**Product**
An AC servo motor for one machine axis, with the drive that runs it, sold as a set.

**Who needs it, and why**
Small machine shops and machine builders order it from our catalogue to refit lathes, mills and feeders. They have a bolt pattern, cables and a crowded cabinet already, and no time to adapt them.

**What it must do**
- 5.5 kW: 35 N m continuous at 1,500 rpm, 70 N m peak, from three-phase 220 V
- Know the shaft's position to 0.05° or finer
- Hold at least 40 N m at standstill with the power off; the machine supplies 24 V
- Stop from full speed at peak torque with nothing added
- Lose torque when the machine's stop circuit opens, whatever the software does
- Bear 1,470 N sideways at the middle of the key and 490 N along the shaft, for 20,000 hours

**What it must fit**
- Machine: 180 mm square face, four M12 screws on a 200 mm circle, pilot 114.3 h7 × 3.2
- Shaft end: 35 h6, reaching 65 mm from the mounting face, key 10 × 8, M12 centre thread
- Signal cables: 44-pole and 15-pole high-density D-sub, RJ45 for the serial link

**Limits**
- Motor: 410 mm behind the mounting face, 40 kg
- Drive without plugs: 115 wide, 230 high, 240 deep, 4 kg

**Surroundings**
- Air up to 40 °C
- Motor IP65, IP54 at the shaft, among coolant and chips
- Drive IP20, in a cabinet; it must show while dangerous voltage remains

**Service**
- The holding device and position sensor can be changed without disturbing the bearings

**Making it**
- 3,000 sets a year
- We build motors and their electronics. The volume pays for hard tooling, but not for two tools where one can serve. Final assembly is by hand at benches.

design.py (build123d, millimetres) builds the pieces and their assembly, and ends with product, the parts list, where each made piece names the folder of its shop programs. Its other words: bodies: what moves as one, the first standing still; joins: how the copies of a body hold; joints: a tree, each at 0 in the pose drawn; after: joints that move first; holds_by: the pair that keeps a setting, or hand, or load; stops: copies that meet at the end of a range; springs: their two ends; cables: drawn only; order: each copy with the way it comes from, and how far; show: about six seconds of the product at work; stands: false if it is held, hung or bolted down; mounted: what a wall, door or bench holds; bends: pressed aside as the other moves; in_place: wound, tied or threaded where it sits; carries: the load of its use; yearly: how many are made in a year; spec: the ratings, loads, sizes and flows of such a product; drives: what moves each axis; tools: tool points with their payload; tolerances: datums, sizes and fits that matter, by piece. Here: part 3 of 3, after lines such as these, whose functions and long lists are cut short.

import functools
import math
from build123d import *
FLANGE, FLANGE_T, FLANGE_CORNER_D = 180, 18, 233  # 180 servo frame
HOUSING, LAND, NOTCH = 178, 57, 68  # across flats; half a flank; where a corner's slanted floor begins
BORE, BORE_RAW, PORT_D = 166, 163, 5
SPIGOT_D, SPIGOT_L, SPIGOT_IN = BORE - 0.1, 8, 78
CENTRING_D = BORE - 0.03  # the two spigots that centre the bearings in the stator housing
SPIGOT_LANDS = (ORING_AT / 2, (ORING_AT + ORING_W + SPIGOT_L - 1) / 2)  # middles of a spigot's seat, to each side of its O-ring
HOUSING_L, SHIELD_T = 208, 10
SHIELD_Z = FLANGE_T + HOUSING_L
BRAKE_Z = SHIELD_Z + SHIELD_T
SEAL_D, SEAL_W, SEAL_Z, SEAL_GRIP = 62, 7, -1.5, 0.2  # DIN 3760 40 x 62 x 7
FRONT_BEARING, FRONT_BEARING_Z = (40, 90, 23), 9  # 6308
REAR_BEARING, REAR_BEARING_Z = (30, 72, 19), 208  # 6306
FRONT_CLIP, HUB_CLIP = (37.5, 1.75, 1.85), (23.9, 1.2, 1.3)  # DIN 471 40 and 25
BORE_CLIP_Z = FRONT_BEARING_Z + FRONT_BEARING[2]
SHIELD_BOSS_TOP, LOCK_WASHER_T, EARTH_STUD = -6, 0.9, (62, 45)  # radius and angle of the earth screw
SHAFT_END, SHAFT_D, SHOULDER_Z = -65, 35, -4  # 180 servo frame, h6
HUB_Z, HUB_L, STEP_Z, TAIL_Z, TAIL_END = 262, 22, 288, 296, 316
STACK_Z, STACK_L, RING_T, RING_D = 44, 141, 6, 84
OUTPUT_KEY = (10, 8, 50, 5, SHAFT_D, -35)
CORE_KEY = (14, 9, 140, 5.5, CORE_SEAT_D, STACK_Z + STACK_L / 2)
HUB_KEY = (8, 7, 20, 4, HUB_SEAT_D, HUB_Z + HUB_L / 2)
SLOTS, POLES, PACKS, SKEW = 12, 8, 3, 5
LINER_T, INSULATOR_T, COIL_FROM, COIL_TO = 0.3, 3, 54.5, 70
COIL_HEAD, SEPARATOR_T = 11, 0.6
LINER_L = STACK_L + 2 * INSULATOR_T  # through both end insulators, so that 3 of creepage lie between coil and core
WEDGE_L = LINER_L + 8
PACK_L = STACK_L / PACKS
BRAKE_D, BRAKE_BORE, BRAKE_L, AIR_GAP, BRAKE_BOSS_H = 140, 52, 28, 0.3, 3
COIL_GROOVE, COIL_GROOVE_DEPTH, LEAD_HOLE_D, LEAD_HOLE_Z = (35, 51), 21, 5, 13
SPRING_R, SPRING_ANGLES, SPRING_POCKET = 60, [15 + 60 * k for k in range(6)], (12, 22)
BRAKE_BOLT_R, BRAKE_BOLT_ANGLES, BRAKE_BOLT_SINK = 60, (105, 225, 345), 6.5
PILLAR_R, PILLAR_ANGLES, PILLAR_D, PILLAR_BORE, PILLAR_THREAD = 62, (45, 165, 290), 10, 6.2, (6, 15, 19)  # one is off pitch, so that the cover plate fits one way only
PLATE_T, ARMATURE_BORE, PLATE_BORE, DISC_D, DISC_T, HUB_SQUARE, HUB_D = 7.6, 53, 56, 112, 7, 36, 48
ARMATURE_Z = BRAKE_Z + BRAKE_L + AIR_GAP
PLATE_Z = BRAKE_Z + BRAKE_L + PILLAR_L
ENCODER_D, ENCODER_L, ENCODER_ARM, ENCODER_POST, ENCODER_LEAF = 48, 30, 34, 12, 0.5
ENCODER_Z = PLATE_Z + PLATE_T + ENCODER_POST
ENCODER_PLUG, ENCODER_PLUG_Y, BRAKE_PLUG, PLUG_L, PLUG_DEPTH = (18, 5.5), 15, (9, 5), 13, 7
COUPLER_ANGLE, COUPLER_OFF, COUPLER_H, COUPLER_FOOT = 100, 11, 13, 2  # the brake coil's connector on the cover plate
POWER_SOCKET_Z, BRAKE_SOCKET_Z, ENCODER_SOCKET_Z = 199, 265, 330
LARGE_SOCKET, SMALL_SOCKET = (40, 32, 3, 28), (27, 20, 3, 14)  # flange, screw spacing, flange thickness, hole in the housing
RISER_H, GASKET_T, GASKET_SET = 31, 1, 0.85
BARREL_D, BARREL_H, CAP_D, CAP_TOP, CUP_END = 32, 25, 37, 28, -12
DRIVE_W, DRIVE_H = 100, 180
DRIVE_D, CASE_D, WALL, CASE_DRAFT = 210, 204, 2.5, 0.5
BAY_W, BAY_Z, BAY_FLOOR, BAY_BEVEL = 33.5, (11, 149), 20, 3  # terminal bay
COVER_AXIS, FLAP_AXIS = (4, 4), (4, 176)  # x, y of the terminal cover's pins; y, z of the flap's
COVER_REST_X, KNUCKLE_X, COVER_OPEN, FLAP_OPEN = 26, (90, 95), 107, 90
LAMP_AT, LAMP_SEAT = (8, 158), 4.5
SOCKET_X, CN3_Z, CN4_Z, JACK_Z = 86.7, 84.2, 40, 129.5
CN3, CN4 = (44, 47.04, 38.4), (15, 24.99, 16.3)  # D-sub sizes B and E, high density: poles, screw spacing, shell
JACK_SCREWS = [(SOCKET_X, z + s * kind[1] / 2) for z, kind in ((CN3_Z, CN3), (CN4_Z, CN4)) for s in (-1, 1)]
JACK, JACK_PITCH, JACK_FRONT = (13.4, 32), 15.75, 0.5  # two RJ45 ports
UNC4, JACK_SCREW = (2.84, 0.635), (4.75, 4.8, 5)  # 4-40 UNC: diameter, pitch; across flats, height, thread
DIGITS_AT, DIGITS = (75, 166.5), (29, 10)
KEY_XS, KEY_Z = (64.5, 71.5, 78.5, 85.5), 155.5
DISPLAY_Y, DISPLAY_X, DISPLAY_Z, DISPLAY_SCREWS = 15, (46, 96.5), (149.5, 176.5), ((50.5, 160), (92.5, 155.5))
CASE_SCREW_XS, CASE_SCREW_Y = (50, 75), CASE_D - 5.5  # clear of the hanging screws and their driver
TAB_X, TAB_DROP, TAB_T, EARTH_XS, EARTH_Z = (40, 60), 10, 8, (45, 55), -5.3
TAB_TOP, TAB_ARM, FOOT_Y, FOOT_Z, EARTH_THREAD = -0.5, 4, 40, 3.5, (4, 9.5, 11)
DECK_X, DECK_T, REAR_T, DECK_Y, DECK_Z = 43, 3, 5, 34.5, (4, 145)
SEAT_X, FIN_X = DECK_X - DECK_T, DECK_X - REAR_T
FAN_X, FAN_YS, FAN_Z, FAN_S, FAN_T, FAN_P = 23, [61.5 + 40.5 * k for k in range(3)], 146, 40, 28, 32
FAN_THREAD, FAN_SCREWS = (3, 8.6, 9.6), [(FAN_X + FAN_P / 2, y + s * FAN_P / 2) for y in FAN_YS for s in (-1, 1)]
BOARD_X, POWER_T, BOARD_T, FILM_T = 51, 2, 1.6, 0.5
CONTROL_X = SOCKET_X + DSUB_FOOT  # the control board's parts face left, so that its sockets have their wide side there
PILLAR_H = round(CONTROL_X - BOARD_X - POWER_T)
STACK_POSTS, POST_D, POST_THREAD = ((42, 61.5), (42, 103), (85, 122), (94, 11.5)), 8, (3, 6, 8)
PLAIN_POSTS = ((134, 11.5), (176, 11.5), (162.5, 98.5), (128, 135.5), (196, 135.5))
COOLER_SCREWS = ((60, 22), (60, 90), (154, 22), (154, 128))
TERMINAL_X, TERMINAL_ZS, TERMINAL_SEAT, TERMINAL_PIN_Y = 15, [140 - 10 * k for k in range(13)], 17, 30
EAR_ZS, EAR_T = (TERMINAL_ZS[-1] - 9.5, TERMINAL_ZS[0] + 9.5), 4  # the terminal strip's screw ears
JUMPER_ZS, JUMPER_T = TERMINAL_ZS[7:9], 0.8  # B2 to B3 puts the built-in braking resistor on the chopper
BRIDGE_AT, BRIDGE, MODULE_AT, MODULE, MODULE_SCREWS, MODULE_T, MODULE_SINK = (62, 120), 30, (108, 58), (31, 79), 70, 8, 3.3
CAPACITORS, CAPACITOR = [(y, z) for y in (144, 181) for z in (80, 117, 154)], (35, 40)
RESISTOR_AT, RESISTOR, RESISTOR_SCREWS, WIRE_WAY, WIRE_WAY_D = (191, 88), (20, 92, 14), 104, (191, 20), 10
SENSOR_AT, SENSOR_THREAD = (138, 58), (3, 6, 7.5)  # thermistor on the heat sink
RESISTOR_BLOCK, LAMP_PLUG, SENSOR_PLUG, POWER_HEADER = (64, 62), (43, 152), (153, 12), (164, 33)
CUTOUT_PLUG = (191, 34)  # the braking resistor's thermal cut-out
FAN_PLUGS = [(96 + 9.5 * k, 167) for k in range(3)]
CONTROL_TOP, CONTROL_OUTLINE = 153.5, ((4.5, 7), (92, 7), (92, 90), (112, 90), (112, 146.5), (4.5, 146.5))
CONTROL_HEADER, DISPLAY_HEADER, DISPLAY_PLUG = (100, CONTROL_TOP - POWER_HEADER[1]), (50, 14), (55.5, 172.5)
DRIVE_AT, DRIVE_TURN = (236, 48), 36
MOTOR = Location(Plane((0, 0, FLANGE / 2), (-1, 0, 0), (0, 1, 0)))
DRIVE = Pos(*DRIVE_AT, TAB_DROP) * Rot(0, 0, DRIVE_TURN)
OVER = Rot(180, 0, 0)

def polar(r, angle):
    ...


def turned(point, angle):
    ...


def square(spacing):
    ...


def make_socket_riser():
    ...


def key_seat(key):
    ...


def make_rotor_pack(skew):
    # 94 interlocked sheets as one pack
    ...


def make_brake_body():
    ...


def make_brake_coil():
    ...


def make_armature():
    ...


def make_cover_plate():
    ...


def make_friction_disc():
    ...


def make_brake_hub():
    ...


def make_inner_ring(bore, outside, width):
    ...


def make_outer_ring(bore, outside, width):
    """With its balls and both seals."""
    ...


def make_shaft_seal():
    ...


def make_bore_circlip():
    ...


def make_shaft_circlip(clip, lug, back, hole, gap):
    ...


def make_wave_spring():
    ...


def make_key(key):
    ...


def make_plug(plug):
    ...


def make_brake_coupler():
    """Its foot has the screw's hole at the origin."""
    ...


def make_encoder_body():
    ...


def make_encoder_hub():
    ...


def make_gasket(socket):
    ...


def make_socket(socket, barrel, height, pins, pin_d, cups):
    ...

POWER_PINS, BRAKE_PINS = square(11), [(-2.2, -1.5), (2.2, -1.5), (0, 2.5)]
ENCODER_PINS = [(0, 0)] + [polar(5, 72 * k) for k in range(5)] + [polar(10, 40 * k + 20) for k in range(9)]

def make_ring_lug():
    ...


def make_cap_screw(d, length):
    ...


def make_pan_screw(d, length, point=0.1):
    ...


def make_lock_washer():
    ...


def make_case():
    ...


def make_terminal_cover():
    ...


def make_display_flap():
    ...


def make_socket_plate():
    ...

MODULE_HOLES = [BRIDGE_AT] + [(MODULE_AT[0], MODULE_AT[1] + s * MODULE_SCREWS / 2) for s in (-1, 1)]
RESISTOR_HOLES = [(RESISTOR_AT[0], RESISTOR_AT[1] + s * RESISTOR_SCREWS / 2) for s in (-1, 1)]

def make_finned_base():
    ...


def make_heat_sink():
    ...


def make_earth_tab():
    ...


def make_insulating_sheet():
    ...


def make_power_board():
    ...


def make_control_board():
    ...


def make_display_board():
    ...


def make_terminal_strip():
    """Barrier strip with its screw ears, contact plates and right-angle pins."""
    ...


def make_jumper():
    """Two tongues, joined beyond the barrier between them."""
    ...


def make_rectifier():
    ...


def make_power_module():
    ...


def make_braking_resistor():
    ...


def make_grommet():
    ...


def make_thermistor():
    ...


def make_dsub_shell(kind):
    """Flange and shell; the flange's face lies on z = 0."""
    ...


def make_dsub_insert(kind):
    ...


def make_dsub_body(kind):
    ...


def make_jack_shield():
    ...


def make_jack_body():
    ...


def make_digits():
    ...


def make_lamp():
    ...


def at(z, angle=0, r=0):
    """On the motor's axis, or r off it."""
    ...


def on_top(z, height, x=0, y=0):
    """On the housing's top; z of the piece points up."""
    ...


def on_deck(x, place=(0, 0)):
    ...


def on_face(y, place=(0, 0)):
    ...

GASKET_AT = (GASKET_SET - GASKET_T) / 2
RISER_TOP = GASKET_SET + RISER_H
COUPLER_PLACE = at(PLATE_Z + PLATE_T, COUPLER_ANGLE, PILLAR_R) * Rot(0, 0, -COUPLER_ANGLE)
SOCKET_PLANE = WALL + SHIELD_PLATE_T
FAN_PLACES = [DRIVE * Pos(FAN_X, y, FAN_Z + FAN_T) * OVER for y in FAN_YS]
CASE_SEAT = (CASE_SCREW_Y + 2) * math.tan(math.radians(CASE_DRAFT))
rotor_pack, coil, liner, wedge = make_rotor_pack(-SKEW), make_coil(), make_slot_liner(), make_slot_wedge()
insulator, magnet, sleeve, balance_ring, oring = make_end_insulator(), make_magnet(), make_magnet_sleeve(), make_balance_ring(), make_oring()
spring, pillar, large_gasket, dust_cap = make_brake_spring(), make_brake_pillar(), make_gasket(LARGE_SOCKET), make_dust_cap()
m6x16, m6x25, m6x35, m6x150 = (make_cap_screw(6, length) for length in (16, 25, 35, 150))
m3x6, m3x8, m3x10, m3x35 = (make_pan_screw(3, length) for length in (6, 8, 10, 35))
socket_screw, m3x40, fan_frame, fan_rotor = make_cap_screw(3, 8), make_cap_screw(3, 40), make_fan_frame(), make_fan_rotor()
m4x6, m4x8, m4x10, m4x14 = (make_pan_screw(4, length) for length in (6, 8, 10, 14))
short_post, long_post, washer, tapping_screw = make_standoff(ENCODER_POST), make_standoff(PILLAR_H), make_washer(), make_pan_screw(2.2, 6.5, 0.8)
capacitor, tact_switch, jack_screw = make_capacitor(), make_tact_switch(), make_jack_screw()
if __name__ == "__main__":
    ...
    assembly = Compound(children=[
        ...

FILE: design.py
        MOTOR * key_seat(CORE_KEY).location * make_key(CORE_KEY),  # Core key-1
        MOTOR * key_seat(HUB_KEY).location * make_key(HUB_KEY),  # Hub key-1
        *[at(z) * balance_ring for z in (STACK_Z - RING_T, STACK_Z + STACK_L)],  # Balance ring
        *[place * rotor_pack for place in (at(STACK_Z), at(STACK_Z + STACK_L) * OVER)],  # Rotor pack
        at(STACK_Z + PACK_L) * make_rotor_pack(0),  # Middle rotor pack-1
        *[at(STACK_Z + p * PACK_L + 0.1, (p - 1) * SKEW + k * 360 / POLES) * magnet for p in range(PACKS) for k in range(POLES)],  # Magnet
        *[at(STACK_Z + p * PACK_L + 0.5) * sleeve for p in range(PACKS)],  # Magnet sleeve
        at(FRONT_BEARING_Z) * make_inner_ring(*FRONT_BEARING),  # Front bearing inner ring-1
        at(FRONT_BEARING_Z) * make_outer_ring(*FRONT_BEARING),  # Front bearing outer ring-1
        at(REAR_BEARING_Z) * make_inner_ring(*REAR_BEARING),  # Rear bearing inner ring-1
        at(REAR_BEARING_Z) * make_outer_ring(*REAR_BEARING),  # Rear bearing outer ring-1
        at(BORE_CLIP_Z) * make_bore_circlip(),  # Bore circlip-1
        at(FRONT_BEARING_Z - FRONT_CLIP[1]) * make_shaft_circlip(FRONT_CLIP, 6, 4.4, 2.5, 5.6),  # Bearing circlip-1
        at(HUB_Z + HUB_L) * make_shaft_circlip(HUB_CLIP, 4.4, 3, 2, 4.2),  # Hub circlip-1
        at(SEAL_Z) * make_shaft_seal(),  # Shaft seal-1
        at(REAR_BEARING_Z + REAR_BEARING[2]) * make_wave_spring(),  # Wave spring-1
        at(SHIELD_Z + SHIELD_BOSS_TOP, EARTH_STUD[1], EARTH_STUD[0]) * Rot(0, 0, 90) * OVER * make_ring_lug(),  # Earth lug-1
        at(SHIELD_Z + SHIELD_BOSS_TOP - 1, EARTH_STUD[1], EARTH_STUD[0]) * OVER * make_lock_washer(),  # Lock washer-1
        at(SHIELD_Z + SHIELD_BOSS_TOP - 1 - LOCK_WASHER_T, EARTH_STUD[1], EARTH_STUD[0]) * OVER * m4x10,  # Motor earth screw-1
        at(BRAKE_Z) * make_brake_body(),  # Brake body-1
        at(BRAKE_Z + BRAKE_L - COIL_GROOVE_DEPTH) * make_brake_coil(),  # Brake coil-1
        *[at(BRAKE_Z + BRAKE_L - SPRING_POCKET[1], a, SPRING_R) * spring for a in SPRING_ANGLES],  # Brake spring
        *[at(BRAKE_Z + BRAKE_L - BRAKE_BOLT_SINK, a, BRAKE_BOLT_R) * m6x35 for a in BRAKE_BOLT_ANGLES],  # Brake screw
        *[at(PLATE_Z + PLATE_T, a, PILLAR_R) * m6x35 for a in PILLAR_ANGLES],  # Brake screw
        *[at(BRAKE_Z + BRAKE_L, a, PILLAR_R) * pillar for a in PILLAR_ANGLES],  # Brake pillar
        at(ARMATURE_Z) * make_armature(),  # Armature-1
        at(ARMATURE_Z + PLATE_T) * make_friction_disc(),  # Friction disc-1
        at(HUB_Z) * make_brake_hub(),  # Brake hub-1
        at(PLATE_Z) * make_cover_plate(),  # Cover plate-1
        *[at(PLATE_Z + PLATE_T, a, ENCODER_ARM) * short_post for a in (0, 180)],  # Encoder post
        at(ENCODER_Z) * make_encoder_body(),  # Encoder body-1
        at(TAIL_Z) * make_encoder_hub(),  # Encoder hub-1
        at(TAIL_END + 4) * make_cap_screw(4, 16),  # Encoder centre screw-1
        *[at(ENCODER_Z + ENCODER_LEAF, a, ENCODER_ARM) * make_pan_screw(3, 5) for a in (0, 180)],  # Encoder plate screw
        at(ENCODER_Z + ENCODER_L - PLUG_DEPTH) * Pos(0, ENCODER_PLUG_Y) * make_plug(ENCODER_PLUG),  # Encoder plug-1
        COUPLER_PLACE * make_brake_coupler(),  # Brake coupler-1
        COUPLER_PLACE * Pos(0, 0, COUPLER_FOOT) * m3x6,  # Coupler screw-1
        COUPLER_PLACE * Pos(COUPLER_OFF, 0, COUPLER_H - PLUG_DEPTH) * make_plug(BRAKE_PLUG),  # Brake plug-1
        *[on_top(z, height + GASKET_AT) * large_gasket for z, height in ((POWER_SOCKET_Z, 0), (POWER_SOCKET_Z, RISER_TOP), (ENCODER_SOCKET_Z, 0))],  # Large gasket
        on_top(BRAKE_SOCKET_Z, GASKET_AT) * make_gasket(SMALL_SOCKET),  # Small gasket-1
        on_top(POWER_SOCKET_Z, GASKET_SET) * make_socket_riser(),  # Socket riser-1
        on_top(POWER_SOCKET_Z, RISER_TOP + GASKET_SET) * make_socket(LARGE_SOCKET, BARREL_D, BARREL_H, POWER_PINS, 4, CUP_END),  # Power socket-1
        on_top(BRAKE_SOCKET_Z, GASKET_SET) * make_socket(SMALL_SOCKET, 17, 16, BRAKE_PINS, 1.6, -5),  # Brake socket-1
        on_top(ENCODER_SOCKET_Z, GASKET_SET) * make_socket(LARGE_SOCKET, BARREL_D, BARREL_H, ENCODER_PINS, 1.5, CUP_END),  # Encoder socket-1
        *[on_top(z, height + GASKET_SET) * dust_cap for z, height in ((POWER_SOCKET_Z, RISER_TOP), (ENCODER_SOCKET_Z, 0))],  # Dust cap
        *[on_top(POWER_SOCKET_Z, RISER_TOP + GASKET_SET + LARGE_SOCKET[2], *p) * m3x40 for p in square(LARGE_SOCKET[1])],  # Riser screw
        *[on_top(z, GASKET_SET + socket[2], *p) * socket_screw for z, socket in ((BRAKE_SOCKET_Z, SMALL_SOCKET), (ENCODER_SOCKET_Z, LARGE_SOCKET)) for p in square(socket[1])],  # Socket screw
        DRIVE * make_finned_base(),  # Finned base-1
        DRIVE * make_heat_sink(),  # Heat sink-1
        *[on_deck(DECK_X, p) * m4x8 for p in COOLER_SCREWS],  # Heat sink screw
        DRIVE * make_case(),  # Case-1
        DRIVE * make_terminal_cover(),  # Terminal cover-1
        DRIVE * make_display_flap(),  # Display flap-1
        DRIVE * make_earth_tab(),  # Earth tab-1
        *[DRIVE * Pos(x, FOOT_Y, TAB_TOP - TAB_ARM) * OVER * m4x14 for x in EARTH_XS],  # Tab screw
        *[on_face(0, (x, EARTH_Z)) * washer for x in EARTH_XS],  # Earth washer
        *[on_face(-0.8, (x, EARTH_Z)) * m4x8 for x in EARTH_XS],  # Earth screw
        *[DRIVE * Pos(x, CASE_SCREW_Y, z) * turn * m3x8 for z, turn in ((DRIVE_H + CASE_SEAT, Rot()), (-CASE_SEAT, OVER)) for x in CASE_SCREW_XS],  # Case screw
        on_face(SOCKET_PLANE) * make_socket_plate(),  # Socket plate-1
        on_deck(DECK_X) * make_insulating_sheet(),  # Insulating sheet-1
        on_deck(SEAT_X, BRIDGE_AT) * make_rectifier(),  # Rectifier-1
        on_deck(SEAT_X, MODULE_AT) * make_power_module(),  # Power module-1
        *[on_deck(SEAT_X + MODULE_T - MODULE_SINK, p) * m4x10 for p in MODULE_HOLES],  # Module screw
        on_deck(FIN_X, RESISTOR_AT) * OVER * make_braking_resistor(),  # Braking resistor-1
        *[on_deck(FIN_X - 2, p) * OVER * m4x6 for p in RESISTOR_HOLES],  # Resistor screw
        on_deck(FIN_X, WIRE_WAY) * make_grommet(),  # Grommet-1
        on_deck(SEAT_X, SENSOR_AT) * Rot(0, 0, -90) * make_thermistor(),  # Thermistor-1
        on_deck(SEAT_X + 1.2, SENSOR_AT) * m3x6,  # Board screw
        *[place * fan_frame for place in FAN_PLACES],  # Fan frame
        *[place * fan_rotor for place in FAN_PLACES],  # Fan rotor
        *[DRIVE * Pos(x, y, FAN_Z + FAN_T) * m3x35 for x, y in FAN_SCREWS],  # Fan screw
        on_deck(BOARD_X) * make_power_board(),  # Power board-1
        DRIVE * make_terminal_strip(),  # Terminal strip-1
        *[on_face(DECK_Y - EAR_T, (TERMINAL_X, z)) * m3x10 for z in EAR_ZS],  # Strip screw
        on_face(TERMINAL_SEAT, (TERMINAL_X, 0)) * make_jumper(),  # Resistor jumper-1
        *[on_face(TERMINAL_SEAT - JUMPER_T * (z in JUMPER_ZS), (TERMINAL_X, z)) * m4x8 for z in TERMINAL_ZS],  # Terminal screw
        *[on_deck(BOARD_X + POWER_T, p) * capacitor for p in CAPACITORS],  # Bus capacitor
        *[on_deck(BOARD_X + POWER_T, p) * m3x6 for p in PLAIN_POSTS],  # Board screw
        *[on_deck(BOARD_X + POWER_T, p) * long_post for p in STACK_POSTS],  # Board post
        on_deck(CONTROL_X + BOARD_T, (0, CONTROL_TOP)) * OVER * make_control_board(),  # Control board-1
        *[on_deck(CONTROL_X + BOARD_T, p) * m3x6 for p in STACK_POSTS],  # Board screw
        on_face(SOCKET_PLANE, (SOCKET_X, CN3_Z)) * make_dsub_shell(CN3),  # Control socket shell-1
        on_face(SOCKET_PLANE, (SOCKET_X, CN3_Z)) * make_dsub_insert(CN3),  # Control socket insert-1
        on_face(SOCKET_PLANE, (SOCKET_X, CN3_Z)) * make_dsub_body(CN3),  # Control socket body-1
        on_face(SOCKET_PLANE, (SOCKET_X, CN4_Z)) * make_dsub_shell(CN4),  # Feedback socket shell-1
        on_face(SOCKET_PLANE, (SOCKET_X, CN4_Z)) * make_dsub_insert(CN4),  # Feedback socket insert-1
        on_face(SOCKET_PLANE, (SOCKET_X, CN4_Z)) * make_dsub_body(CN4),  # Feedback socket body-1
        *[on_face(SOCKET_PLANE, p) * jack_screw for p in JACK_SCREWS],  # Jack screw
        on_face(JACK_FRONT, (CONTROL_X - JACK[0] / 2, JACK_Z)) * make_jack_shield(),  # Link jack shield-1
        on_face(JACK_FRONT, (CONTROL_X - JACK[0] / 2, JACK_Z)) * make_jack_body(),  # Link jack body-1
        on_face(DISPLAY_Y + BOARD_T) * make_display_board(),  # Display board-1
        on_face(DISPLAY_Y, DIGITS_AT) * make_digits(),  # Digits-1
        *[on_face(DISPLAY_Y, (x, KEY_Z)) * tact_switch for x in KEY_XS],  # Push key
        *[on_face(DISPLAY_Y + BOARD_T, p) * OVER * tapping_screw for p in DISPLAY_SCREWS],  # Display screw
        on_face(LAMP_SEAT + 1, LAMP_AT) * make_lamp(),  # Charge lamp-1
    ])

# ================================================================ product
def motor(x, y, z):
    return [round(v, 3) for v in (MOTOR * Pos(x, y, z)).position]


def drive(x, y, z):
    return [round(v, 3) for v in (DRIVE * Pos(x, y, z)).position]


def motor_way(x, y, z):
    return [-x, z, y]


def drive_way(x, y, z):
    return [*(round(v, 6) for v in turned((x, y), DRIVE_TURN)), z]


def copies(name, count, first=1):
    return [f"{name}-{k}" for k in range(first, first + count)]


def made(name, material, finish, **more):
    return {name: {"folder": name.lower().replace(" ", "_"), "material": material, "finish": finish, **more}}


def unit(text, material, finish, grams, **more):
    return {"bought": text, "material": material, "finish": finish, "grams": grams, **more}

def post(length, grams):
    threads = [{"male": True, "d": 3, "pitch": 0.5, "from": [0, 0, -0.75], "to": [0, 0, -6]}, {"male": False, "d": 3, "pitch": 0.5, "from": [0, 0, length], "to": [0, 0, length - 6]}]
    return unit(f"male-female hexagon standoff M3 x {length} + 6, 5.5 across flats, brass", "brass", "brass", grams, threads=threads)


def unc4(male, y, start, end):
    return {"male": male, "d": UNC4[0], "pitch": UNC4[1], "from": [0, y, start], "to": [0, y, end]}


def dsub_nuts(kind):
    return [unc4(False, s * kind[1] / 2, -0.8, -JACK_SCREW[2] - 1) for s in (-1, 1)]


def put(names, way=None, travel=40):
    names = [names] if isinstance(names, str) else names
    return {"put": names, "from": way, "travel": travel} if way else {"put": names}


def lead(d, colour, place, way, *stations):
    """A cable through points, each with its direction."""
    return {"d": d, "finish": colour, "through": [["frame", place(*p), way(*w)] for p, w in stations]}


def hairpin(x, start, end, high, low):
    """Slack that lies to the back and forward again above the boards, so that the case slides off far enough to unplug it."""
    r = (high - low) / 2
    return [((x, start, high), (0, 1, 0)), ((x, end - r, high), (0, 1, 0)), ((x, end, high - r), (0, 0, -1)), ((x, end - r, low), (0, -1, 0)), ((x, start, low), (0, -1, 0))]


def over_heads(r, start, end, head, lift):
    """Stations along the winding heads at z = head, from one coil's angle to another's."""
    way, steps = math.copysign(1, end - start), max(2, abs(end - start) // 30)
    angles = [start + (end - start) * k / steps for k in range(steps + 1)]
    return [((*polar(r, a), head + lift * (start != a != end)), (*polar(way, a + 90), math.copysign(0.4, lift) * ((a == start) - (a == end)))) for a in angles]


def phase_leads(colour, pin, r, first):
    """From a pin of the power socket down the riser to the first coil of its phase, and from that to the other three, which lie in parallel with it."""
    x, z = pin[0], POWER_SOCKET_Z - pin[1]
    turn = int(math.copysign(1, x))
    down = ((x, CUP_Y, z), (0, -1, 0)), ((x, 86, z + (3 if pin[1] > 0 else 2)), (0, -1, 0.25)), ((turn * 24, r + 2, COIL_END + 7 + 4 * (pin[1] < 0)), (turn, -0.5, 0))
    landing = over_heads(r, first + turn * 90, first, COIL_END, 2.5)[-1]
    return [lead(3.4, colour, motor, motor_way, *down, landing),
            *[lead(3.4, colour, motor, motor_way, *over_heads(r, first - turn * 90 * k, first - turn * 90 * (k + 1), COIL_END, 2.5)) for k in range(3)]]


BACK, FORE, ABOVE, KEYSIDE = motor_way(0, 0, 1), motor_way(0, 0, -1), motor_way(0, 1, 0), motor_way(1, 0, 0)
RIGHT, LEFT, FRONT, REAR, TOP, BOTTOM = (drive_way(*w) for w in ((1, 0, 0), (-1, 0, 0), (0, -1, 0), (0, 1, 0), (0, 0, 1), (0, 0, -1)))
COIL_END, CUP_Y = STACK_Z + STACK_L + INSULATOR_T + COIL_HEAD, HOUSING / 2 + RISER_TOP + GASKET_SET + CUP_END
BEARING_6308, BEARING_6306 = "deep groove ball bearing 6308-2RS, 40 x 90 x 23", "deep groove ball bearing 6306-2RS, 30 x 72 x 19"
ENCODER = "incremental hollow-shaft encoder 48 mm, 2500 lines, A B Z and U V W, 5 V line drivers, 9 bore with a flat, slotted spring plate and a keyed header"
FAN = "axial fan with brushless motor, 40 x 40 x 28, 24 V 4.3 W, 28 m3/h, 210 Pa"
STRIP = "barrier terminal strip, 13 poles at 10 mm, 630 V 41 A and 50 A for a minute, screw ears, right-angle pins, for M4 screws and narrow lugs"
DB44, DB15 = "D-sub socket, 44 poles high density, right angle, with 4-40 nuts", "D-sub socket, 15 poles high density, right angle, with 4-40 nuts"
RJ45 = "shielded RJ45 jack, two ports, right angle"
FANS = ["front fan", "middle fan", "rear fan"]
ROTOR_PACKS = ["Rotor pack-1", "Middle rotor pack-1", "Rotor pack-2"]
COUPLER_X, COUPLER_Y = polar(PILLAR_R, COUPLER_ANGLE)[0] + COUPLER_OFF, polar(PILLAR_R, COUPLER_ANGLE)[1]
BRAKE_PLUG_END, ENCODER_PLUG_END = (mouth - PLUG_DEPTH + PLUG_L for mouth in (PLATE_Z + PLATE_T + COUPLER_H, ENCODER_Z + ENCODER_L))
LEAD_PAIR = ((1, "red silicone"), (-1, "black silicone"))
TOP_X, PAIR = BOARD_X + POWER_T, ((-1, "red plastic"), (1, "black plastic"))

product = {
    "name": "AC servo motor 180 frame, 5.5 kW, with brake, and its drive",
    "yearly": 3000,
    "pieces": {
        **made("Front flange", "aluminium A380", "aluminium", inside="black paint"),  # painted black all over but for its machined face and pilot
        **made("Stator housing", "aluminium 6063-T6", "black paint"),
        **made("Middle shield", "aluminium A380", "black paint"),
        **made("Brake housing", "aluminium 6063-T6", "black paint"),
        **made("End cover", "aluminium A380", "black paint"),
        **made("Socket riser", "aluminium 6063-T6", "black paint"),
        **made("End insulator", "PBT-GF30 V0", "#e8dfc4 plastic"),
        **made("Shaft", "steel C45", "bright steel"),
        **made("Magnet sleeve", "stainless steel 304", "stainless steel"),
        **made("Balance ring", "aluminium 6061-T6", "aluminium"),
        **made("Brake body", "mild steel S235", "zinc steel"),
        **made("Brake spring", "spring steel", "blackened steel"),
        **made("Brake pillar", "free-cutting steel 11SMnPb30", "zinc steel"),
        **made("Armature", "steel C45", "steel"),
        **made("Friction disc", "bakelite", "#3a2f28 plastic"),  # a resin-bonded friction compound with 0.35 to 0.45 dry on steel, named by its resin
        **made("Brake hub", "steel C45", "blackened steel"),
        **made("Cover plate", "steel C45", "steel"),
        **made("Finned base", "aluminium A380", "aluminium"),
        **made("Heat sink", "aluminium 6063-T6", "aluminium"),
        **made("Case", "PC-ABS V0", "#bdb398 plastic"),
        **made("Terminal cover", "PC V0", "#161815 plastic", flexible=True),
        **made("Display flap", "PC V0", "#202224 plastic", flexible=True),
        **made("Earth tab", "aluminium A380", "aluminium"),
        **made("Socket plate", "galvanised steel DX51D", "zinc steel"),
        **made("Insulating sheet", "PC V0", "black plastic"),
        **made("Power board", "FR4", "green plastic"),
        **made("Control board", "FR4", "green plastic"),
        **made("Display board", "FR4", "green plastic"),
        "Stator core": unit("stator lamination stack for the 180 frame, 166 x 100 x 141, 12 slots, M400-50A, welded", "electrical steel M400-50A", "steel", 9760),
        "Rotor pack": unit("rotor lamination pack for the 180 frame, 89 x 45 x 47, 8 poles 5 degrees off the key notch, M400-50A, interlocked", "electrical steel M400-50A", "steel", 1400),
        "Middle rotor pack": unit("rotor lamination pack for the 180 frame, 89 x 45 x 47, 8 poles in line with the key notch, M400-50A, interlocked", "electrical steel M400-50A", "steel", 1400),
        "Stator dowel": {"bought": "ISO2338 4x8"},
        "Coil": unit("enamelled copper winding wire 1.12, class F, 72 turns", "copper", "copper", 224),
        "Slot liner": unit("aramid insulating paper 0.3, class F", "aramid paper", "#efe6c8 plastic", 3),
        "Slot wedge": unit("polyester-glass slot wedge strip, T section with phase separator, class F", "polyester glass", "#b08a3c plastic", 13),
        "Magnet": unit("arc magnet NdFeB N38SH, 29 x 4 x 46.8, chamfered", "NdFeB", "nickel", 37),
        "Output key": unit("parallel key DIN6885 A 10 x 8 x 50, steel C45", "steel C45", "bright steel", 30),
        "Core key": unit("parallel key DIN6885 A 14 x 9 x 140, steel C45", "steel C45", "bright steel", 135),
        "Hub key": unit("parallel key DIN6885 A 8 x 7 x 20, steel C45", "steel C45", "bright steel", 8),
        "Front bearing inner ring": unit(BEARING_6308, "bearing steel 100Cr6", "bright steel", 190),
        "Front bearing outer ring": unit(BEARING_6308, "bearing steel 100Cr6", "bright steel", 445),
        "Rear bearing inner ring": unit(BEARING_6306, "bearing steel 100Cr6", "bright steel", 100),
        "Rear bearing outer ring": unit(BEARING_6306, "bearing steel 100Cr6", "bright steel", 250),
        "Bore circlip": unit("bore circlip DIN 472 90 x 3, groove 93.5 x 3.15", "spring steel", "blackened spring steel", 36, flexible=True),
        "Bearing circlip": unit("shaft circlip DIN 471 40 x 1.75, groove 37.5 x 1.85", "spring steel", "blackened spring steel", 6, flexible=True),
        "Hub circlip": unit("shaft circlip DIN 471 25 x 1.2, groove 23.9 x 1.3", "spring steel", "blackened spring steel", 1.9, flexible=True),
        "Shaft seal": unit("rotary shaft seal 40 x 62 x 7, type AS, nbr", "rubber", "black rubber", 27),
        "Wave spring": unit("wave spring washer for bearing 6306, 71.6 x 62 x 0.8, 150 N", "spring steel", "bright steel", 6),
        "O-ring": unit("O-ring 160 x 2, NBR 70", "rubber NBR", "black rubber", 2),
        "Brake coil": unit("brake coil 24 V 35 W on its bobbin, potted, with two leads", "copper", "copper", 520),
        "Encoder body": unit(ENCODER, "aluminium", "black plastic", 110),
        "Encoder hub": unit(ENCODER, "stainless steel 304", "bright steel", 25),
        "Encoder plug": unit("crimp plug, 15 poles at 2 mm in two rows, keyed, 100 V 2 A", "PA6", "white plastic", 1.5),
        "Brake coupler": unit("crimp receptacle with screw foot, 2 poles, keyed, 250 V 5 A", "PA6", "white plastic", 1.5),
        "Brake plug": unit("crimp plug, 2 poles, keyed, 250 V 5 A", "PA6", "white plastic", 0.7),
        "Encoder post": post(ENCODER_POST, 2.7),
        "Board post": post(PILLAR_H, 6.7),
        "Earth lug": unit("crimp ring terminal M4, 4-6 mm2", "copper", "tin", 2),
        "Lock washer": unit("spring lock washer M4, DIN 127 B, 4.1 x 7.6 x 0.9", "spring steel", "zinc steel", 0.2),
        "Power socket": unit("round flange socket size 28, 4 pins, 500 V 50 A, IP65", "zinc", "black paint", 75),
        "Encoder socket": unit("round flange socket size 28, 15 pins, 250 V 5 A, IP65", "zinc", "black paint", 65),
        "Brake socket": unit("round flange socket size 16, 3 pins, 250 V 5 A, IP65", "zinc", "black paint", 18),
        "Large gasket": unit("flange gasket for a size 28 socket, NBR, 1 mm", "rubber NBR", "black rubber", 1.2),
        "Small gasket": unit("flange gasket for a size 16 socket, NBR, 1 mm", "rubber NBR", "black rubber", 0.7),
        "Dust cap": unit("dust cap with strap for a size 28 socket", "rubber", "black rubber", 10),
        "Rectifier": unit("three-phase bridge rectifier module 800 V 50 A", "epoxy on copper", "black plastic", 25),
        "Power module": unit("intelligent power module 600 V 75 A, six IGBTs and braking chopper, active-high 15 V inputs with pull-downs and interlock, built-in bootstrap diodes and short-circuit trip", "epoxy on copper", "black plastic", 60),
        "Bus capacitor": unit("snap-in electrolytic capacitor 560 uF 400 V, 105 C, 35 x 40, ripple 4.5 A at 70 C", "aluminium", "#1c2a52 plastic", 55),
        "Braking resistor": unit("aluminium-cased braking resistor 12 ohm 60 W, with double-insulated leads and a built-in thermal cut-out, normally closed, 150 C, insulated from the element for 3 kV AC", "aluminium", "aluminium", 90),
        "Grommet": unit("cable grommet for a 10 hole in a 5 wall, bore 6, silicone", "silicone", "black rubber", 0.7),
        "Thermistor": unit("ring-lug NTC thermistor 10 k, M3", "copper", "tin", 1.5),
        "Fan frame": unit(FAN, "pbt, glass-filled", "black plastic", 30),
        "Fan rotor": unit(FAN, "pbt, glass-filled", "dark grey plastic", 17),
        "Terminal strip": unit(STRIP, "PA6 V0 with brass contacts", "black plastic", 85,
                               threads=[{"male": False, "d": 4, "pitch": 0.7, "from": [TERMINAL_X, TERMINAL_SEAT, z], "to": [TERMINAL_X, TERMINAL_SEAT + 10, z]} for z in TERMINAL_ZS]),
        "Resistor jumper": unit("jumper for a barrier terminal strip, 2 poles at 10 mm, 41 A", "brass", "tin", 1.8),
        "Control socket shell": unit(DB44, "steel", "nickel", 7),
        "Control socket insert": unit(DB44, "PBT-GF30 V0", "#2a303c plastic", 3),
        "Control socket body": unit(DB44, "PBT-GF30 V0", "black plastic", 10, threads=dsub_nuts(CN3)),
        "Feedback socket shell": unit(DB15, "steel", "nickel", 4),
        "Feedback socket insert": unit(DB15, "PBT-GF30 V0", "#2a303c plastic", 1),
        "Feedback socket body": unit(DB15, "PBT-GF30 V0", "black plastic", 5, threads=dsub_nuts(CN4)),
        "Jack screw": unit("D-sub jack screw 4-40 UNC, hexagon 4.75 x 4.8, thread 5 long", "brass", "nickel", 0.7, threads=[unc4(True, 0, 0, -JACK_SCREW[2])]),
        "Link jack shield": unit(RJ45, "brass", "nickel", 4),
        "Link jack body": unit(RJ45, "PBT-GF30 V0", "black plastic", 6),
        "Digits": unit("LED display, five digits of seven segments, 29 x 10, common cathode", "epoxy", "#5a1010 plastic", 3),
        "Push key": unit("tact switch 6 x 6 x 9.5, 12 V 50 mA", "PA6", "black plastic", 0.4),
        "Charge lamp": {"bought": "LED 3", "finish": "#6a2a18 plastic"},
        # The motor's screws, but for the earth screw, go in with threadlocker, and the drive's have captive spring washers; neither is drawn
        "Flange screw": {"bought": "ISO4762 M6x25", "finish": "blackened steel"},
        "Shield screw": {"bought": "ISO4762 M6x16", "finish": "blackened steel"},
        "Tie screw": {"bought": "ISO4762 M6x150", "finish": "blackened steel"},
        "Brake screw": {"bought": "ISO4762 M6x35", "finish": "blackened steel"},
        "Encoder centre screw": {"bought": "ISO4762 M4x16"},
        "Encoder plate screw": {"bought": "ISO7045 M3x5"},
        "Coupler screw": {"bought": "ISO7045 M3x6"},
        "Motor earth screw": {"bought": "ISO7045 M4x10"},
        "Riser screw": {"bought": "ISO4762 M3x40", "finish": "zinc steel"},
        "Socket screw": {"bought": "ISO4762 M3x8", "finish": "zinc steel"},
        "Terminal screw": {"bought": "ISO7045 M4x8"},
        "Tab screw": {"bought": "ISO7045 M4x14"},
        "Earth screw": {"bought": "ISO7045 M4x8"},
        "Earth washer": {"bought": "ISO7089 M4"},
        "Case screw": {"bought": "ISO7045 M3x8"},
        "Module screw": {"bought": "ISO7045 M4x10"},
        "Resistor screw": {"bought": "ISO7045 M4x6"},
        "Heat sink screw": {"bought": "ISO7045 M4x8"},
        "Strip screw": {"bought": "ISO7045 M3x10"},
        "Fan screw": {"bought": "ISO7045 M3x35"},
        "Board screw": {"bought": "ISO7045 M3x6"},
        "Display screw": {"bought": "TAPPING 2.2x6.5"},
    },
    "bodies": {
        "frame": ["Front flange-1"],
        "rotor": ["Shaft-1", "Output key-1", "Core key-1", "Hub key-1", *copies("Balance ring", 2), *ROTOR_PACKS, *copies("Magnet", PACKS * POLES), *copies("Magnet sleeve", PACKS),
                  "Front bearing inner ring-1", "Rear bearing inner ring-1", "Bearing circlip-1", "Hub circlip-1", "Brake hub-1", "Friction disc-1", "Encoder hub-1", "Encoder centre screw-1"],  # the disc also floats along its hub within the air gap
        "armature": ["Armature-1"],
        **{fan: [f"Fan rotor-{k}"] for k, fan in enumerate(FANS, 1)},
        "terminal cover": ["Terminal cover-1"],
        "display flap": ["Display flap-1"],
    },
    "joins": [
        ["Stator core-1", "Stator housing-1", "press"],  # the housing is shrunk on at 150 C
        ["Stator dowel-1", "Stator housing-1", "press"], ["Encoder plug-1", "Encoder body-1", "press"], ["Brake plug-1", "Brake coupler-1", "press"],
        ["End insulator-1", "Stator core-1", "glue"], ["End insulator-2", "Stator core-1", "glue"],  # the varnish binds the whole winding
        *[[f"Coil-{k}", other, "glue"] for k in range(1, SLOTS + 1) for other in ("End insulator-1", f"Slot liner-{k}", f"Slot wedge-{k}")],
        *[[ring, "Shaft-1", "press"] for ring in (*copies("Balance ring", 2), *ROTOR_PACKS, "Front bearing inner ring-1", "Rear bearing inner ring-1")],  # balance rings and packs go on warm
        *[[f"{name} key-1", "Shaft-1", "press"] for name in ("Output", "Core", "Hub")],
        *[[f"Magnet-{p * POLES + k + 1}", other, "glue"] for p in range(PACKS) for k in range(POLES) for other in (ROTOR_PACKS[p], f"Magnet sleeve-{p + 1}")],
        ["Shaft seal-1", "Front flange-1", "press"], ["Brake coil-1", "Brake body-1", "glue"],
        ["Dust cap-1", "Power socket-1", "press"], ["Dust cap-2", "Encoder socket-1", "press"],
        *[[f"{name} socket insert-1", f"{name} socket shell-1", "press"] for name in ("Control", "Feedback")],
        ["Charge lamp-1", "Case-1", "glue"], ["Insulating sheet-1", "Finned base-1", "glue"], ["Socket plate-1", "Case-1", "glue"],
        *[[part, "Power board-1", "solder"] for part in ("Terminal strip-1", "Rectifier-1", "Power module-1", *copies("Bus capacitor", len(CAPACITORS)))],  # the capacitors also stand in a bead of silicone
        *[[part, "Control board-1", "solder"] for part in ("Control socket body-1", "Feedback socket body-1", "Link jack shield-1")],
        *[[part, "Display board-1", "solder"] for part in ("Digits-1", *copies("Push key", 4))],
    ],
    "joints": [
        {"name": "shaft", "type": "hinge", "on": "frame", "moves": "rotor", "at": motor(0, 0, FRONT_BEARING_Z), "axis": BACK, "after": {"brake release": AIR_GAP}},
        {"name": "brake release", "type": "slide", "on": "frame", "moves": "armature", "at": motor(0, 0, ARMATURE_Z), "axis": FORE, "range": [0, AIR_GAP]},
        *[{"name": fan, "type": "hinge", "on": "frame", "moves": fan, "at": drive(FAN_X, y, FAN_Z + FAN_T / 2), "axis": TOP} for fan, y in zip(FANS, FAN_YS)],
        {"name": "terminal cover", "type": "hinge", "on": "frame", "moves": "terminal cover", "at": drive(*COVER_AXIS, sum(BAY_Z) / 2), "axis": BOTTOM, "range": [0, COVER_OPEN], "holds_by": ["Terminal cover-1", "Case-1"]},
        {"name": "display flap", "type": "hinge", "on": "frame", "moves": "display flap", "at": drive(DIGITS_AT[0], *FLAP_AXIS), "axis": LEFT, "range": [0, FLAP_OPEN], "holds_by": ["Display flap-1", "Case-1"]},
    ],
    "stops": [{"joint": "brake release", "at": 0, "between": ["Armature-1", "Friction disc-1"]}, {"joint": "brake release", "at": AIR_GAP, "between": ["Armature-1", "Brake body-1"]}],
    "bends": [["Terminal cover-1", "Case-1"], ["Display flap-1", "Case-1"]],
    "springs": [{"copy": f"Brake spring-{k + 1}", "from": ["frame", motor(*polar(SPRING_R, a), BRAKE_Z + BRAKE_L - SPRING_POCKET[1])], "to": ["armature", motor(*polar(SPRING_R, a), ARMATURE_Z)]} for k, a in enumerate(SPRING_ANGLES)],
    "drives": [
        {"joint": "shaft", "by": ["Coil-1", "Magnet-1"], "rated": 35, "peak": 70, "speed": 9000, "brake": True},
        *[{"joint": fan, "by": [f"Fan frame-{k}", f"Fan rotor-{k}"], "rated": 0.002, "peak": 0.003, "speed": 78000} for k, fan in enumerate(FANS, 1)],
    ],
    "tools": [{"on": "Shaft-1", "at": motor(0, 0, OUTPUT_KEY[5]), "payload_kg": 150}],
    # Rails:   mains, 3 x 220 V 22 A, on L1 L2 L3 from the cabinet's breaker and contactor; 220 V 0.3 A on L1C L2C, behind a 1 A fuse on the board, to the supply module.
    #          bus, 310 V 20 A (40 A peak), from the rectifier through precharge resistors and relay, on six 560 uF capacitors; two resistors across them bleed it to 50 V in five minutes.
    #          24 V 0.9 A from the supply module, for fans (0.54 A) and relay; from it 5 V 1 A (control board, encoder, current sensors) and 3.3 V.
    #          These are touchable, and have reinforced insulation from the mains: modules, optocouplers, relay and sensors of 3 kV AC or more, 6 mm along the board and 0.4 mm through it.
    #          15 V on the bus's minus for the gates, from the 24 V through a converter with reinforced insulation of 5 kV AC.
    #          brake, 24 V 1.5 A, from the machine's own supply.
    # Motor:   power module, 75 A -> sensors of 100 A in V and W -> U V W -> the machine's 6 mm2 cable -> power socket, 50 A -> three 4 mm2 leads, 24 A (48 A peak); the fourth pin earths the frame.
    # Braking: chopper -> jumper B2 B3 -> screw block, 32 A -> 12 ohm, which takes 12 kW at 380 V against the 11 kW of a stop at peak torque.
    # Cut-out: the resistor's thermal contact, 24 V 0.5 A -> plug -> ribbon -> two poles of the 44-pin socket -> the machine's stop circuit, which opens the contactor.
    # Brake:   output 2 of the 44-pin socket, 50 mA -> the machine's relay -> brake socket -> plug and coupler -> coil.
    # Encoder: plug -> screened lead -> encoder socket -> the machine's cable -> 15-pin socket -> line receivers.
    # Stop:    the machine's stop button opens the contactor and takes the enable from input 1 of the 44-pin socket; a transistor then cuts the six gate couplers' lamps, whatever the processor does, and the brake closes.
    # Earth:   the machine's wire -> earth tab -> finned base -> heat sink, and a board post -> the shells of the signal sockets.
    # Fans, thermistor, thermal cut-out and charge lamp have their plugs at the power board's edges; a ribbon joins it to the control board, and six wires join that to the display.
    # The motor's sockets are soldered to their leads before they are screwed on; those of brake and encoder are plugged in through the open tail.
    # The three cables between drive and motor are cut to length and plugged in on the machine; the set stands as delivered, with two of the motor's sockets capped.
    "cables": [
        *phase_leads("red silicone", POWER_PINS[0], 67, 30),
        *phase_leads("blue silicone", POWER_PINS[1], 62, 150),
        *phase_leads("black silicone", POWER_PINS[2], 57, 180),
        *[lead(2, "white silicone", motor, motor_way, *over_heads(62, a, a + 30, STACK_Z - INSULATOR_T - COIL_HEAD, -2)) for star in range(0, 360, 90) for a in (star, star + 30)],  # each three coils have their star point
        lead(3.4, "green silicone", motor, motor_way, ((POWER_PINS[3][0], CUP_Y, POWER_SOCKET_Z - POWER_PINS[3][1]), (0, -1, 0)), ((8, 84, POWER_SOCKET_Z + 9), (0.2, -1, 0.3)),
             ((*turned((EARTH_STUD[0], 20), EARTH_STUD[1]), SHIELD_Z + SHIELD_BOSS_TOP - 2.8), (*polar(1, EARTH_STUD[1] - 90), 0))),
        *[lead(1.6, colour, motor, motor_way, ((s * 1.1, COIL_GROOVE[1] - 0.1, BRAKE_Z + LEAD_HOLE_Z), (0, 1, 0)), ((s * 1.1, BRAKE_D / 2, BRAKE_Z + LEAD_HOLE_Z), (0, 1, 0)),
               ((s * 1.5, BRAKE_D / 2 + 5.5, BRAKE_Z + LEAD_HOLE_Z + 6), (0, 0, 1)), ((s * 2, BRAKE_D / 2 + 4, PLATE_Z + 4), (0, 0, 1)),
               ((COUPLER_X + s * 2, COUPLER_Y + BRAKE_PLUG[1] / 2 + 1.5, PLATE_Z + PLATE_T + 3.5), (0, -1, 0))) for s, colour in LEAD_PAIR],
        *[lead(1.6, colour, motor, motor_way, ((COUPLER_X + s * 2, COUPLER_Y, BRAKE_PLUG_END), (0, 0, 1)), ((s * 3, COUPLER_Y + 8, BRAKE_PLUG_END + 9), (0, 1, 0)), ((s * 4.5, BRAKE_D / 2 + 7, BRAKE_PLUG_END - 2), (0, 0, -1)),
               ((s * 4.5, BRAKE_D / 2 + 7.5, BRAKE_SOCKET_Z + 9), (0, 0, -1)), ((s * 2.2, HOUSING / 2 + GASKET_SET - 5, BRAKE_SOCKET_Z + 1.5), (0, 1, 0))) for s, colour in LEAD_PAIR],
        lead(5, "grey plastic", motor, motor_way, ((0, ENCODER_PLUG_Y, ENCODER_PLUG_END), (0, 0, 1)), ((0, ENCODER_PLUG_Y + 16, ENCODER_PLUG_END + 16), (0, 1, 0)),
             ((0, ENCODER_PLUG_Y + 38, ENCODER_PLUG_END + 5), (0, 1, -1)), ((0, HOUSING / 2 + GASKET_SET + CUP_END, ENCODER_SOCKET_Z), (0, 1, 0))),
        *[lead(2.8, "white silicone", drive, drive_way, ((FIN_X - 11, RESISTOR_AT[0] + s * 3, RESISTOR_AT[1] - RESISTOR[1] / 2), (0, 0, -1)), ((FIN_X - 1.5, WIRE_WAY[0] + s * 1.45, WIRE_WAY[1]), (1, 0, 0)),
               ((TOP_X + 6, WIRE_WAY[0] + s * 1.45, WIRE_WAY[1]), (1, 0, 0)), ((TOP_X + 22, WIRE_WAY[0] + s * 1.5, 38), (0, 0, 1)), ((TOP_X + 22, 170, 53 + s * 1.5), (0, -1, 0)),
               ((TOP_X + 16, 90, 36 - s * 2), (-0.1, -1, 0)), ((TOP_X + 5, RESISTOR_BLOCK[0] + s * 4.8, RESISTOR_BLOCK[1] - 7), (0, 0, 1)),
               ((TOP_X + 2, RESISTOR_BLOCK[0] + s * 4.8, RESISTOR_BLOCK[1]), (-0.7, 0, 1))) for s in (-1, 1)],
        *[lead(1, "black silicone", drive, drive_way, ((FIN_X - 7.5, RESISTOR_AT[0] + s * 0.6, RESISTOR_AT[1] - RESISTOR[1] / 2), (0, 0, -1)), ((FIN_X - 1.5, WIRE_WAY[0] + s * 0.6, WIRE_WAY[1] + 2.2), (1, 0, 0)),
               ((TOP_X + 6, WIRE_WAY[0] + s * 0.6, WIRE_WAY[1] + 2.2), (1, 0, 0)), ((TOP_X + 12, CUTOUT_PLUG[0] + s * 0.9, CUTOUT_PLUG[1] - 6), (0, 0, 1)),
               ((TOP_X + 6, CUTOUT_PLUG[0] + s * 1.25, CUTOUT_PLUG[1]), (-1, 0, 0)), ((TOP_X, CUTOUT_PLUG[0] + s * 1.25, CUTOUT_PLUG[1]), (-1, 0, 0))) for s in (-1, 1)],
        *[lead(1.2, colour, drive, drive_way, ((FAN_X + FAN_S / 2, y + s * 1.25, FAN_Z + FAN_T - 2), (1, 0, 0)), ((BOARD_X + 1, (3 * y + plug[0]) / 4 + s * 1.25, 175), (9, (plug[0] - y) / 2, 0)),
               ((TOP_X + 16, plug[0] + s * 1.25, plug[1] + 4), (0, 0, -1)), ((TOP_X, plug[0] + s * 1.25, plug[1]), (-1, 0, 0))) for y, plug in zip(FAN_YS, FAN_PLUGS) for s, colour in PAIR],
        *[lead(1, "black plastic", drive, drive_way, ((SEAT_X + 2, SENSOR_AT[0] + s * 0.6, SENSOR_AT[1] - 14), (0, 0, -1)), ((DECK_X + 3, SENSOR_AT[0] + 6 + s * 0.7, 12), (0, 0.2, -1)),
               ((BOARD_X + 2, SENSOR_PLUG[0] - 4 + s * 0.7, 4), (1, 0.3, 0)), ((TOP_X + 16, SENSOR_PLUG[0] + s * 1.25, SENSOR_PLUG[1] - 4), (0, 0, 1)),
               ((TOP_X, SENSOR_PLUG[0] + s * 1.25, SENSOR_PLUG[1]), (-1, 0, 0))) for s in (-1, 1)],
        *[lead(1.2, colour, drive, drive_way, ((LAMP_AT[0] + s * 1.25, LAMP_SEAT + 5, LAMP_AT[1]), (0, 1, 0)), ((30, 28 - s * 0.8, 161), (1, 0.2, 0)), ((60, 31 - s * 0.8, 163), (1, 0.2, 0)),
               *hairpin(81 + s * 0.8, 60, 115, 166, 156), ((TOP_X + 14, LAMP_PLUG[0] - s * 1.25, LAMP_PLUG[1]), (-1, 0, 0)), ((TOP_X, LAMP_PLUG[0] - s * 1.25, LAMP_PLUG[1]), (-1, 0, 0))) for s, colour in PAIR],
        lead(1, "grey plastic", drive, drive_way, ((TOP_X, *POWER_HEADER), (1, 0, 0)), ((CONTROL_X - 8, 145, POWER_HEADER[1]), (0.2, -1, 0)), ((CONTROL_X - 4, 112, POWER_HEADER[1]), (0, -1, 0)),
             ((CONTROL_X, CONTROL_HEADER[0], POWER_HEADER[1]), (1, -1, 0))),
        *[lead(1, "grey plastic", drive, drive_way, ((DISPLAY_PLUG[0] - pin, DISPLAY_Y + BOARD_T, DISPLAY_PLUG[1]), (0, 1, 0)), ((DISPLAY_PLUG[0] + 3 - pin, 33, 174.5), (0.5, 1, 0)),
               *hairpin(89 - 0.6 * pin, 70, 122, 174, 160), ((CONTROL_X - 3, DISPLAY_HEADER[0] + pin, 148), (0, 0, -1)),
               ((CONTROL_X, DISPLAY_HEADER[0] + pin, CONTROL_TOP - DISPLAY_HEADER[1]), (1, 0, -1))) for pin in range(-5, 6, 2)],
    ],
    "order": [
        {"group": "winding", "steps": [
            put("Stator core-1"), put(copies("Slot liner", SLOTS), BACK, LINER_L + 2), put("End insulator-1", FORE, 10), put("End insulator-2", BACK, 10),
            {"put": copies("Coil", SLOTS), "in_place": "wound"}, put(copies("Slot wedge", SLOTS), BACK, WEDGE_L + 12)]},
        {"group": "stator", "steps": [put("Stator housing-1"), put("Stator dowel-1", BOTTOM, 12), put("@winding", BACK, 205)]},
        *[{"group": f"pack {p + 1}", "steps": [
            put(pack), *[put(f"Magnet-{p * POLES + k + 1}", motor_way(*polar(1, (p - 1) * SKEW + k * 360 / POLES), 0), 12) for k in range(POLES)], put(f"Magnet sleeve-{p + 1}", BACK, PACK_L + 2)]}
          for p, pack in enumerate(ROTOR_PACKS)],
        {"group": "rotor", "steps": [  # it is then balanced to G2.5 by drilling both rings
            put("Shaft-1"), put("Balance ring-1", BACK, 280), put("Core key-1", KEYSIDE, 30), *[put(f"@pack {p + 1}", BACK, TAIL_END - STACK_Z + 1 - p * PACK_L) for p in range(PACKS)],
            put("Balance ring-2", BACK, 135), put(["Rear bearing inner ring-1", "Rear bearing outer ring-1"], BACK, 110)]},
        {"group": "shield", "steps": [put("Middle shield-1"), put("O-ring-2", FORE), put("O-ring-3", BACK), put("Earth lug-1", FORE), put("Lock washer-1", FORE), put("Motor earth screw-1", FORE)]},
        {"group": "tail housing", "steps": [
            put("Brake housing-1"), put(["Large gasket-3", "Small gasket-1"], ABOVE), put(["Brake socket-1", "Encoder socket-1"], ABOVE), put(copies("Socket screw", 8), ABOVE, 50)]},
        {"group": "magnet body", "steps": [put("Brake body-1"), put("Brake coil-1", BACK)]},
        {"group": "cover", "steps": [put("End cover-1"), put("O-ring-4", FORE)]},
        put("Front flange-1"), put(["Front bearing inner ring-1", "Front bearing outer ring-1"], BACK), put("Bore circlip-1", BACK), put("O-ring-1", BACK),
        put("@rotor", BACK, 110), put("Bearing circlip-1", FORE, 80), put("Shaft seal-1", FORE, 80),
        put("@stator", BACK, 300), put(copies("Flange screw", 8), FORE),
        put("Wave spring-1", BACK, 95), put("@shield", BACK, 115), put(copies("Shield screw", 4), BACK),
        put("@magnet body", BACK, 85), put(copies("Brake screw", 3), BACK, 50), put(copies("Brake spring", 6), BACK),
        put("Hub key-1", KEYSIDE, 6), put("Brake hub-1", BACK, 60), put("Hub circlip-1", BACK), put("Armature-1", BACK, 55), put("Friction disc-1", BACK, 50),  # the friction faces go in dry
        put(copies("Brake pillar", 3), BACK), put("Cover plate-1", BACK), put(copies("Brake screw", 3, 4), BACK), put("Brake coupler-1", BACK), put("Coupler screw-1", BACK),
        put(copies("Encoder post", 2), BACK), put(["Encoder body-1", "Encoder hub-1"], BACK), put("Encoder centre screw-1", BACK),
        put(copies("Encoder plate screw", 2), BACK),  # tightened with the brake released, direct current from U to V, and the encoder turned in its slots to the edge of its U track
        put("@tail housing", BACK, 100), put(["Brake plug-1", "Encoder plug-1"], BACK), put("@cover", BACK), put(copies("Tie screw", 4), BACK, 160),
        put("Large gasket-1", ABOVE), put("Socket riser-1", ABOVE), put("Large gasket-2", ABOVE), put("Power socket-1", ABOVE), put(copies("Riser screw", 4), ABOVE, 50),
        put(copies("Dust cap", 2), ABOVE), put("Output key-1", KEYSIDE, 10),
        {"group": "power stage", "steps": [  # soldered with the board on the pins' shoulders, and tested as one
            put("Power board-1"), put(["Terminal strip-1", "Rectifier-1", "Power module-1"], LEFT, 10), put(copies("Bus capacitor", len(CAPACITORS)), RIGHT, 10)]},
        {"group": "controller", "steps": [
            put("Control board-1"), *[put([f"{name} socket {part}-1" for part in ("shell", "insert", "body")], LEFT, 20) for name in ("Control", "Feedback")], put(["Link jack shield-1", "Link jack body-1"], LEFT, 20),
            put(copies("Jack screw", 4), FRONT, 15)]},
        {"group": "display", "steps": [put("Display board-1"), put(["Digits-1", *copies("Push key", 4)], FRONT, 10)]},
        {"group": "front", "steps": [put("Case-1"), put(["Charge lamp-1", "Socket plate-1"], REAR, DRIVE_D), put("@display", REAR, DRIVE_D), put(copies("Display screw", 2), REAR, DRIVE_D)]},
        {"group": "drive", "steps": [
            put("Finned base-1"), put("Grommet-1", LEFT, 50), put("Heat sink-1", LEFT, 50), put(copies("Heat sink screw", 4), RIGHT, 70),
            put(["Insulating sheet-1", "Thermistor-1"], RIGHT, 70), put("Board screw-1", RIGHT, 70), put("Braking resistor-1", LEFT, 50), put(copies("Resistor screw", 2), LEFT, 50),
            put("@power stage", RIGHT, 100),  # with thermal paste under both modules
            put(copies("Strip screw", 2), FRONT), put(copies("Module screw", 3), RIGHT, 70), put(copies("Board screw", 5, 2) + copies("Board post", 4), RIGHT, 60),
            put("@controller", RIGHT), put(copies("Board screw", 4, 7), RIGHT),
            *[put([f"Fan frame-{k}", f"Fan rotor-{k}"], TOP, 55) for k in (1, 2, 3)], put(copies("Fan screw", 6), TOP, 60),
            put("@front", FRONT, DRIVE_D), put(copies("Case screw", 2), TOP), put(copies("Case screw", 2, 3), BOTTOM),
            put("Earth tab-1", BOTTOM), put(copies("Tab screw", 2), BOTTOM), put(copies("Earth washer", 2), FRONT), put(copies("Earth screw", 2), FRONT),
            put("Resistor jumper-1", FRONT), put(copies("Terminal screw", 13), FRONT), put("Terminal cover-1", FRONT), put("Display flap-1", FRONT)]},
        put("@drive", TOP, 250),
    ],
    "show": [
        {"move": {"display flap": FLAP_OPEN, "terminal cover": 90}, "seconds": 0.8},
        {"move": {"display flap": 0, "terminal cover": 0, "brake release": AIR_GAP}, "seconds": 0.8},
        {"move": {"shaft": 1080, **dict.fromkeys(FANS, 2160)}, "seconds": 2.2},
        {"move": {"shaft": 900, **dict.fromkeys(FANS, 2880)}, "seconds": 0.7},
        {"move": {"shaft": 0, **dict.fromkeys(FANS, 4320)}, "seconds": 1.5},
        {"move": {"brake release": 0}, "seconds": 0.3},
    ],
    "tolerances": {
        "Front flange": {"features": [{"at": [0, 0, FLANGE_T + z], "d": CENTRING_D, "size": "h6"} for z in SPIGOT_LANDS]},
        "Middle shield": {"features": [{"at": [0, 0, -z], "d": CENTRING_D, "size": "h6"} for z in SPIGOT_LANDS]},
        "Stator housing": {"features": [{"at": [0, 0, z], "d": BORE, "size": "H7"} for z in (SPIGOT_L / 2, HOUSING_L - SPIGOT_L / 2)]},
    },
    "carries": [{"on": ["Shaft-1"], "newtons": 1470}],
    "stands": False,
    "mounted": ["Front flange-1", "Finned base-1"],
    "spec": {
        "grams": 38500,  # motor with brake 35 kg, drive 3.5 kg
        "volts": 220, "watts": 5500, "ip": 20,  # the drive; the motor is IP65, and IP54 at the shaft
        "mates": [["Front flange-1", "PCD 200"], ["Shaft-1", "M12"]],
        "loads": [{"joint": "shaft", "newton_metres": 70}, {"on": "Shaft-1", "newtons": 490, "way": BACK, "at": motor(0, 0, SHAFT_END)}],
    },
}
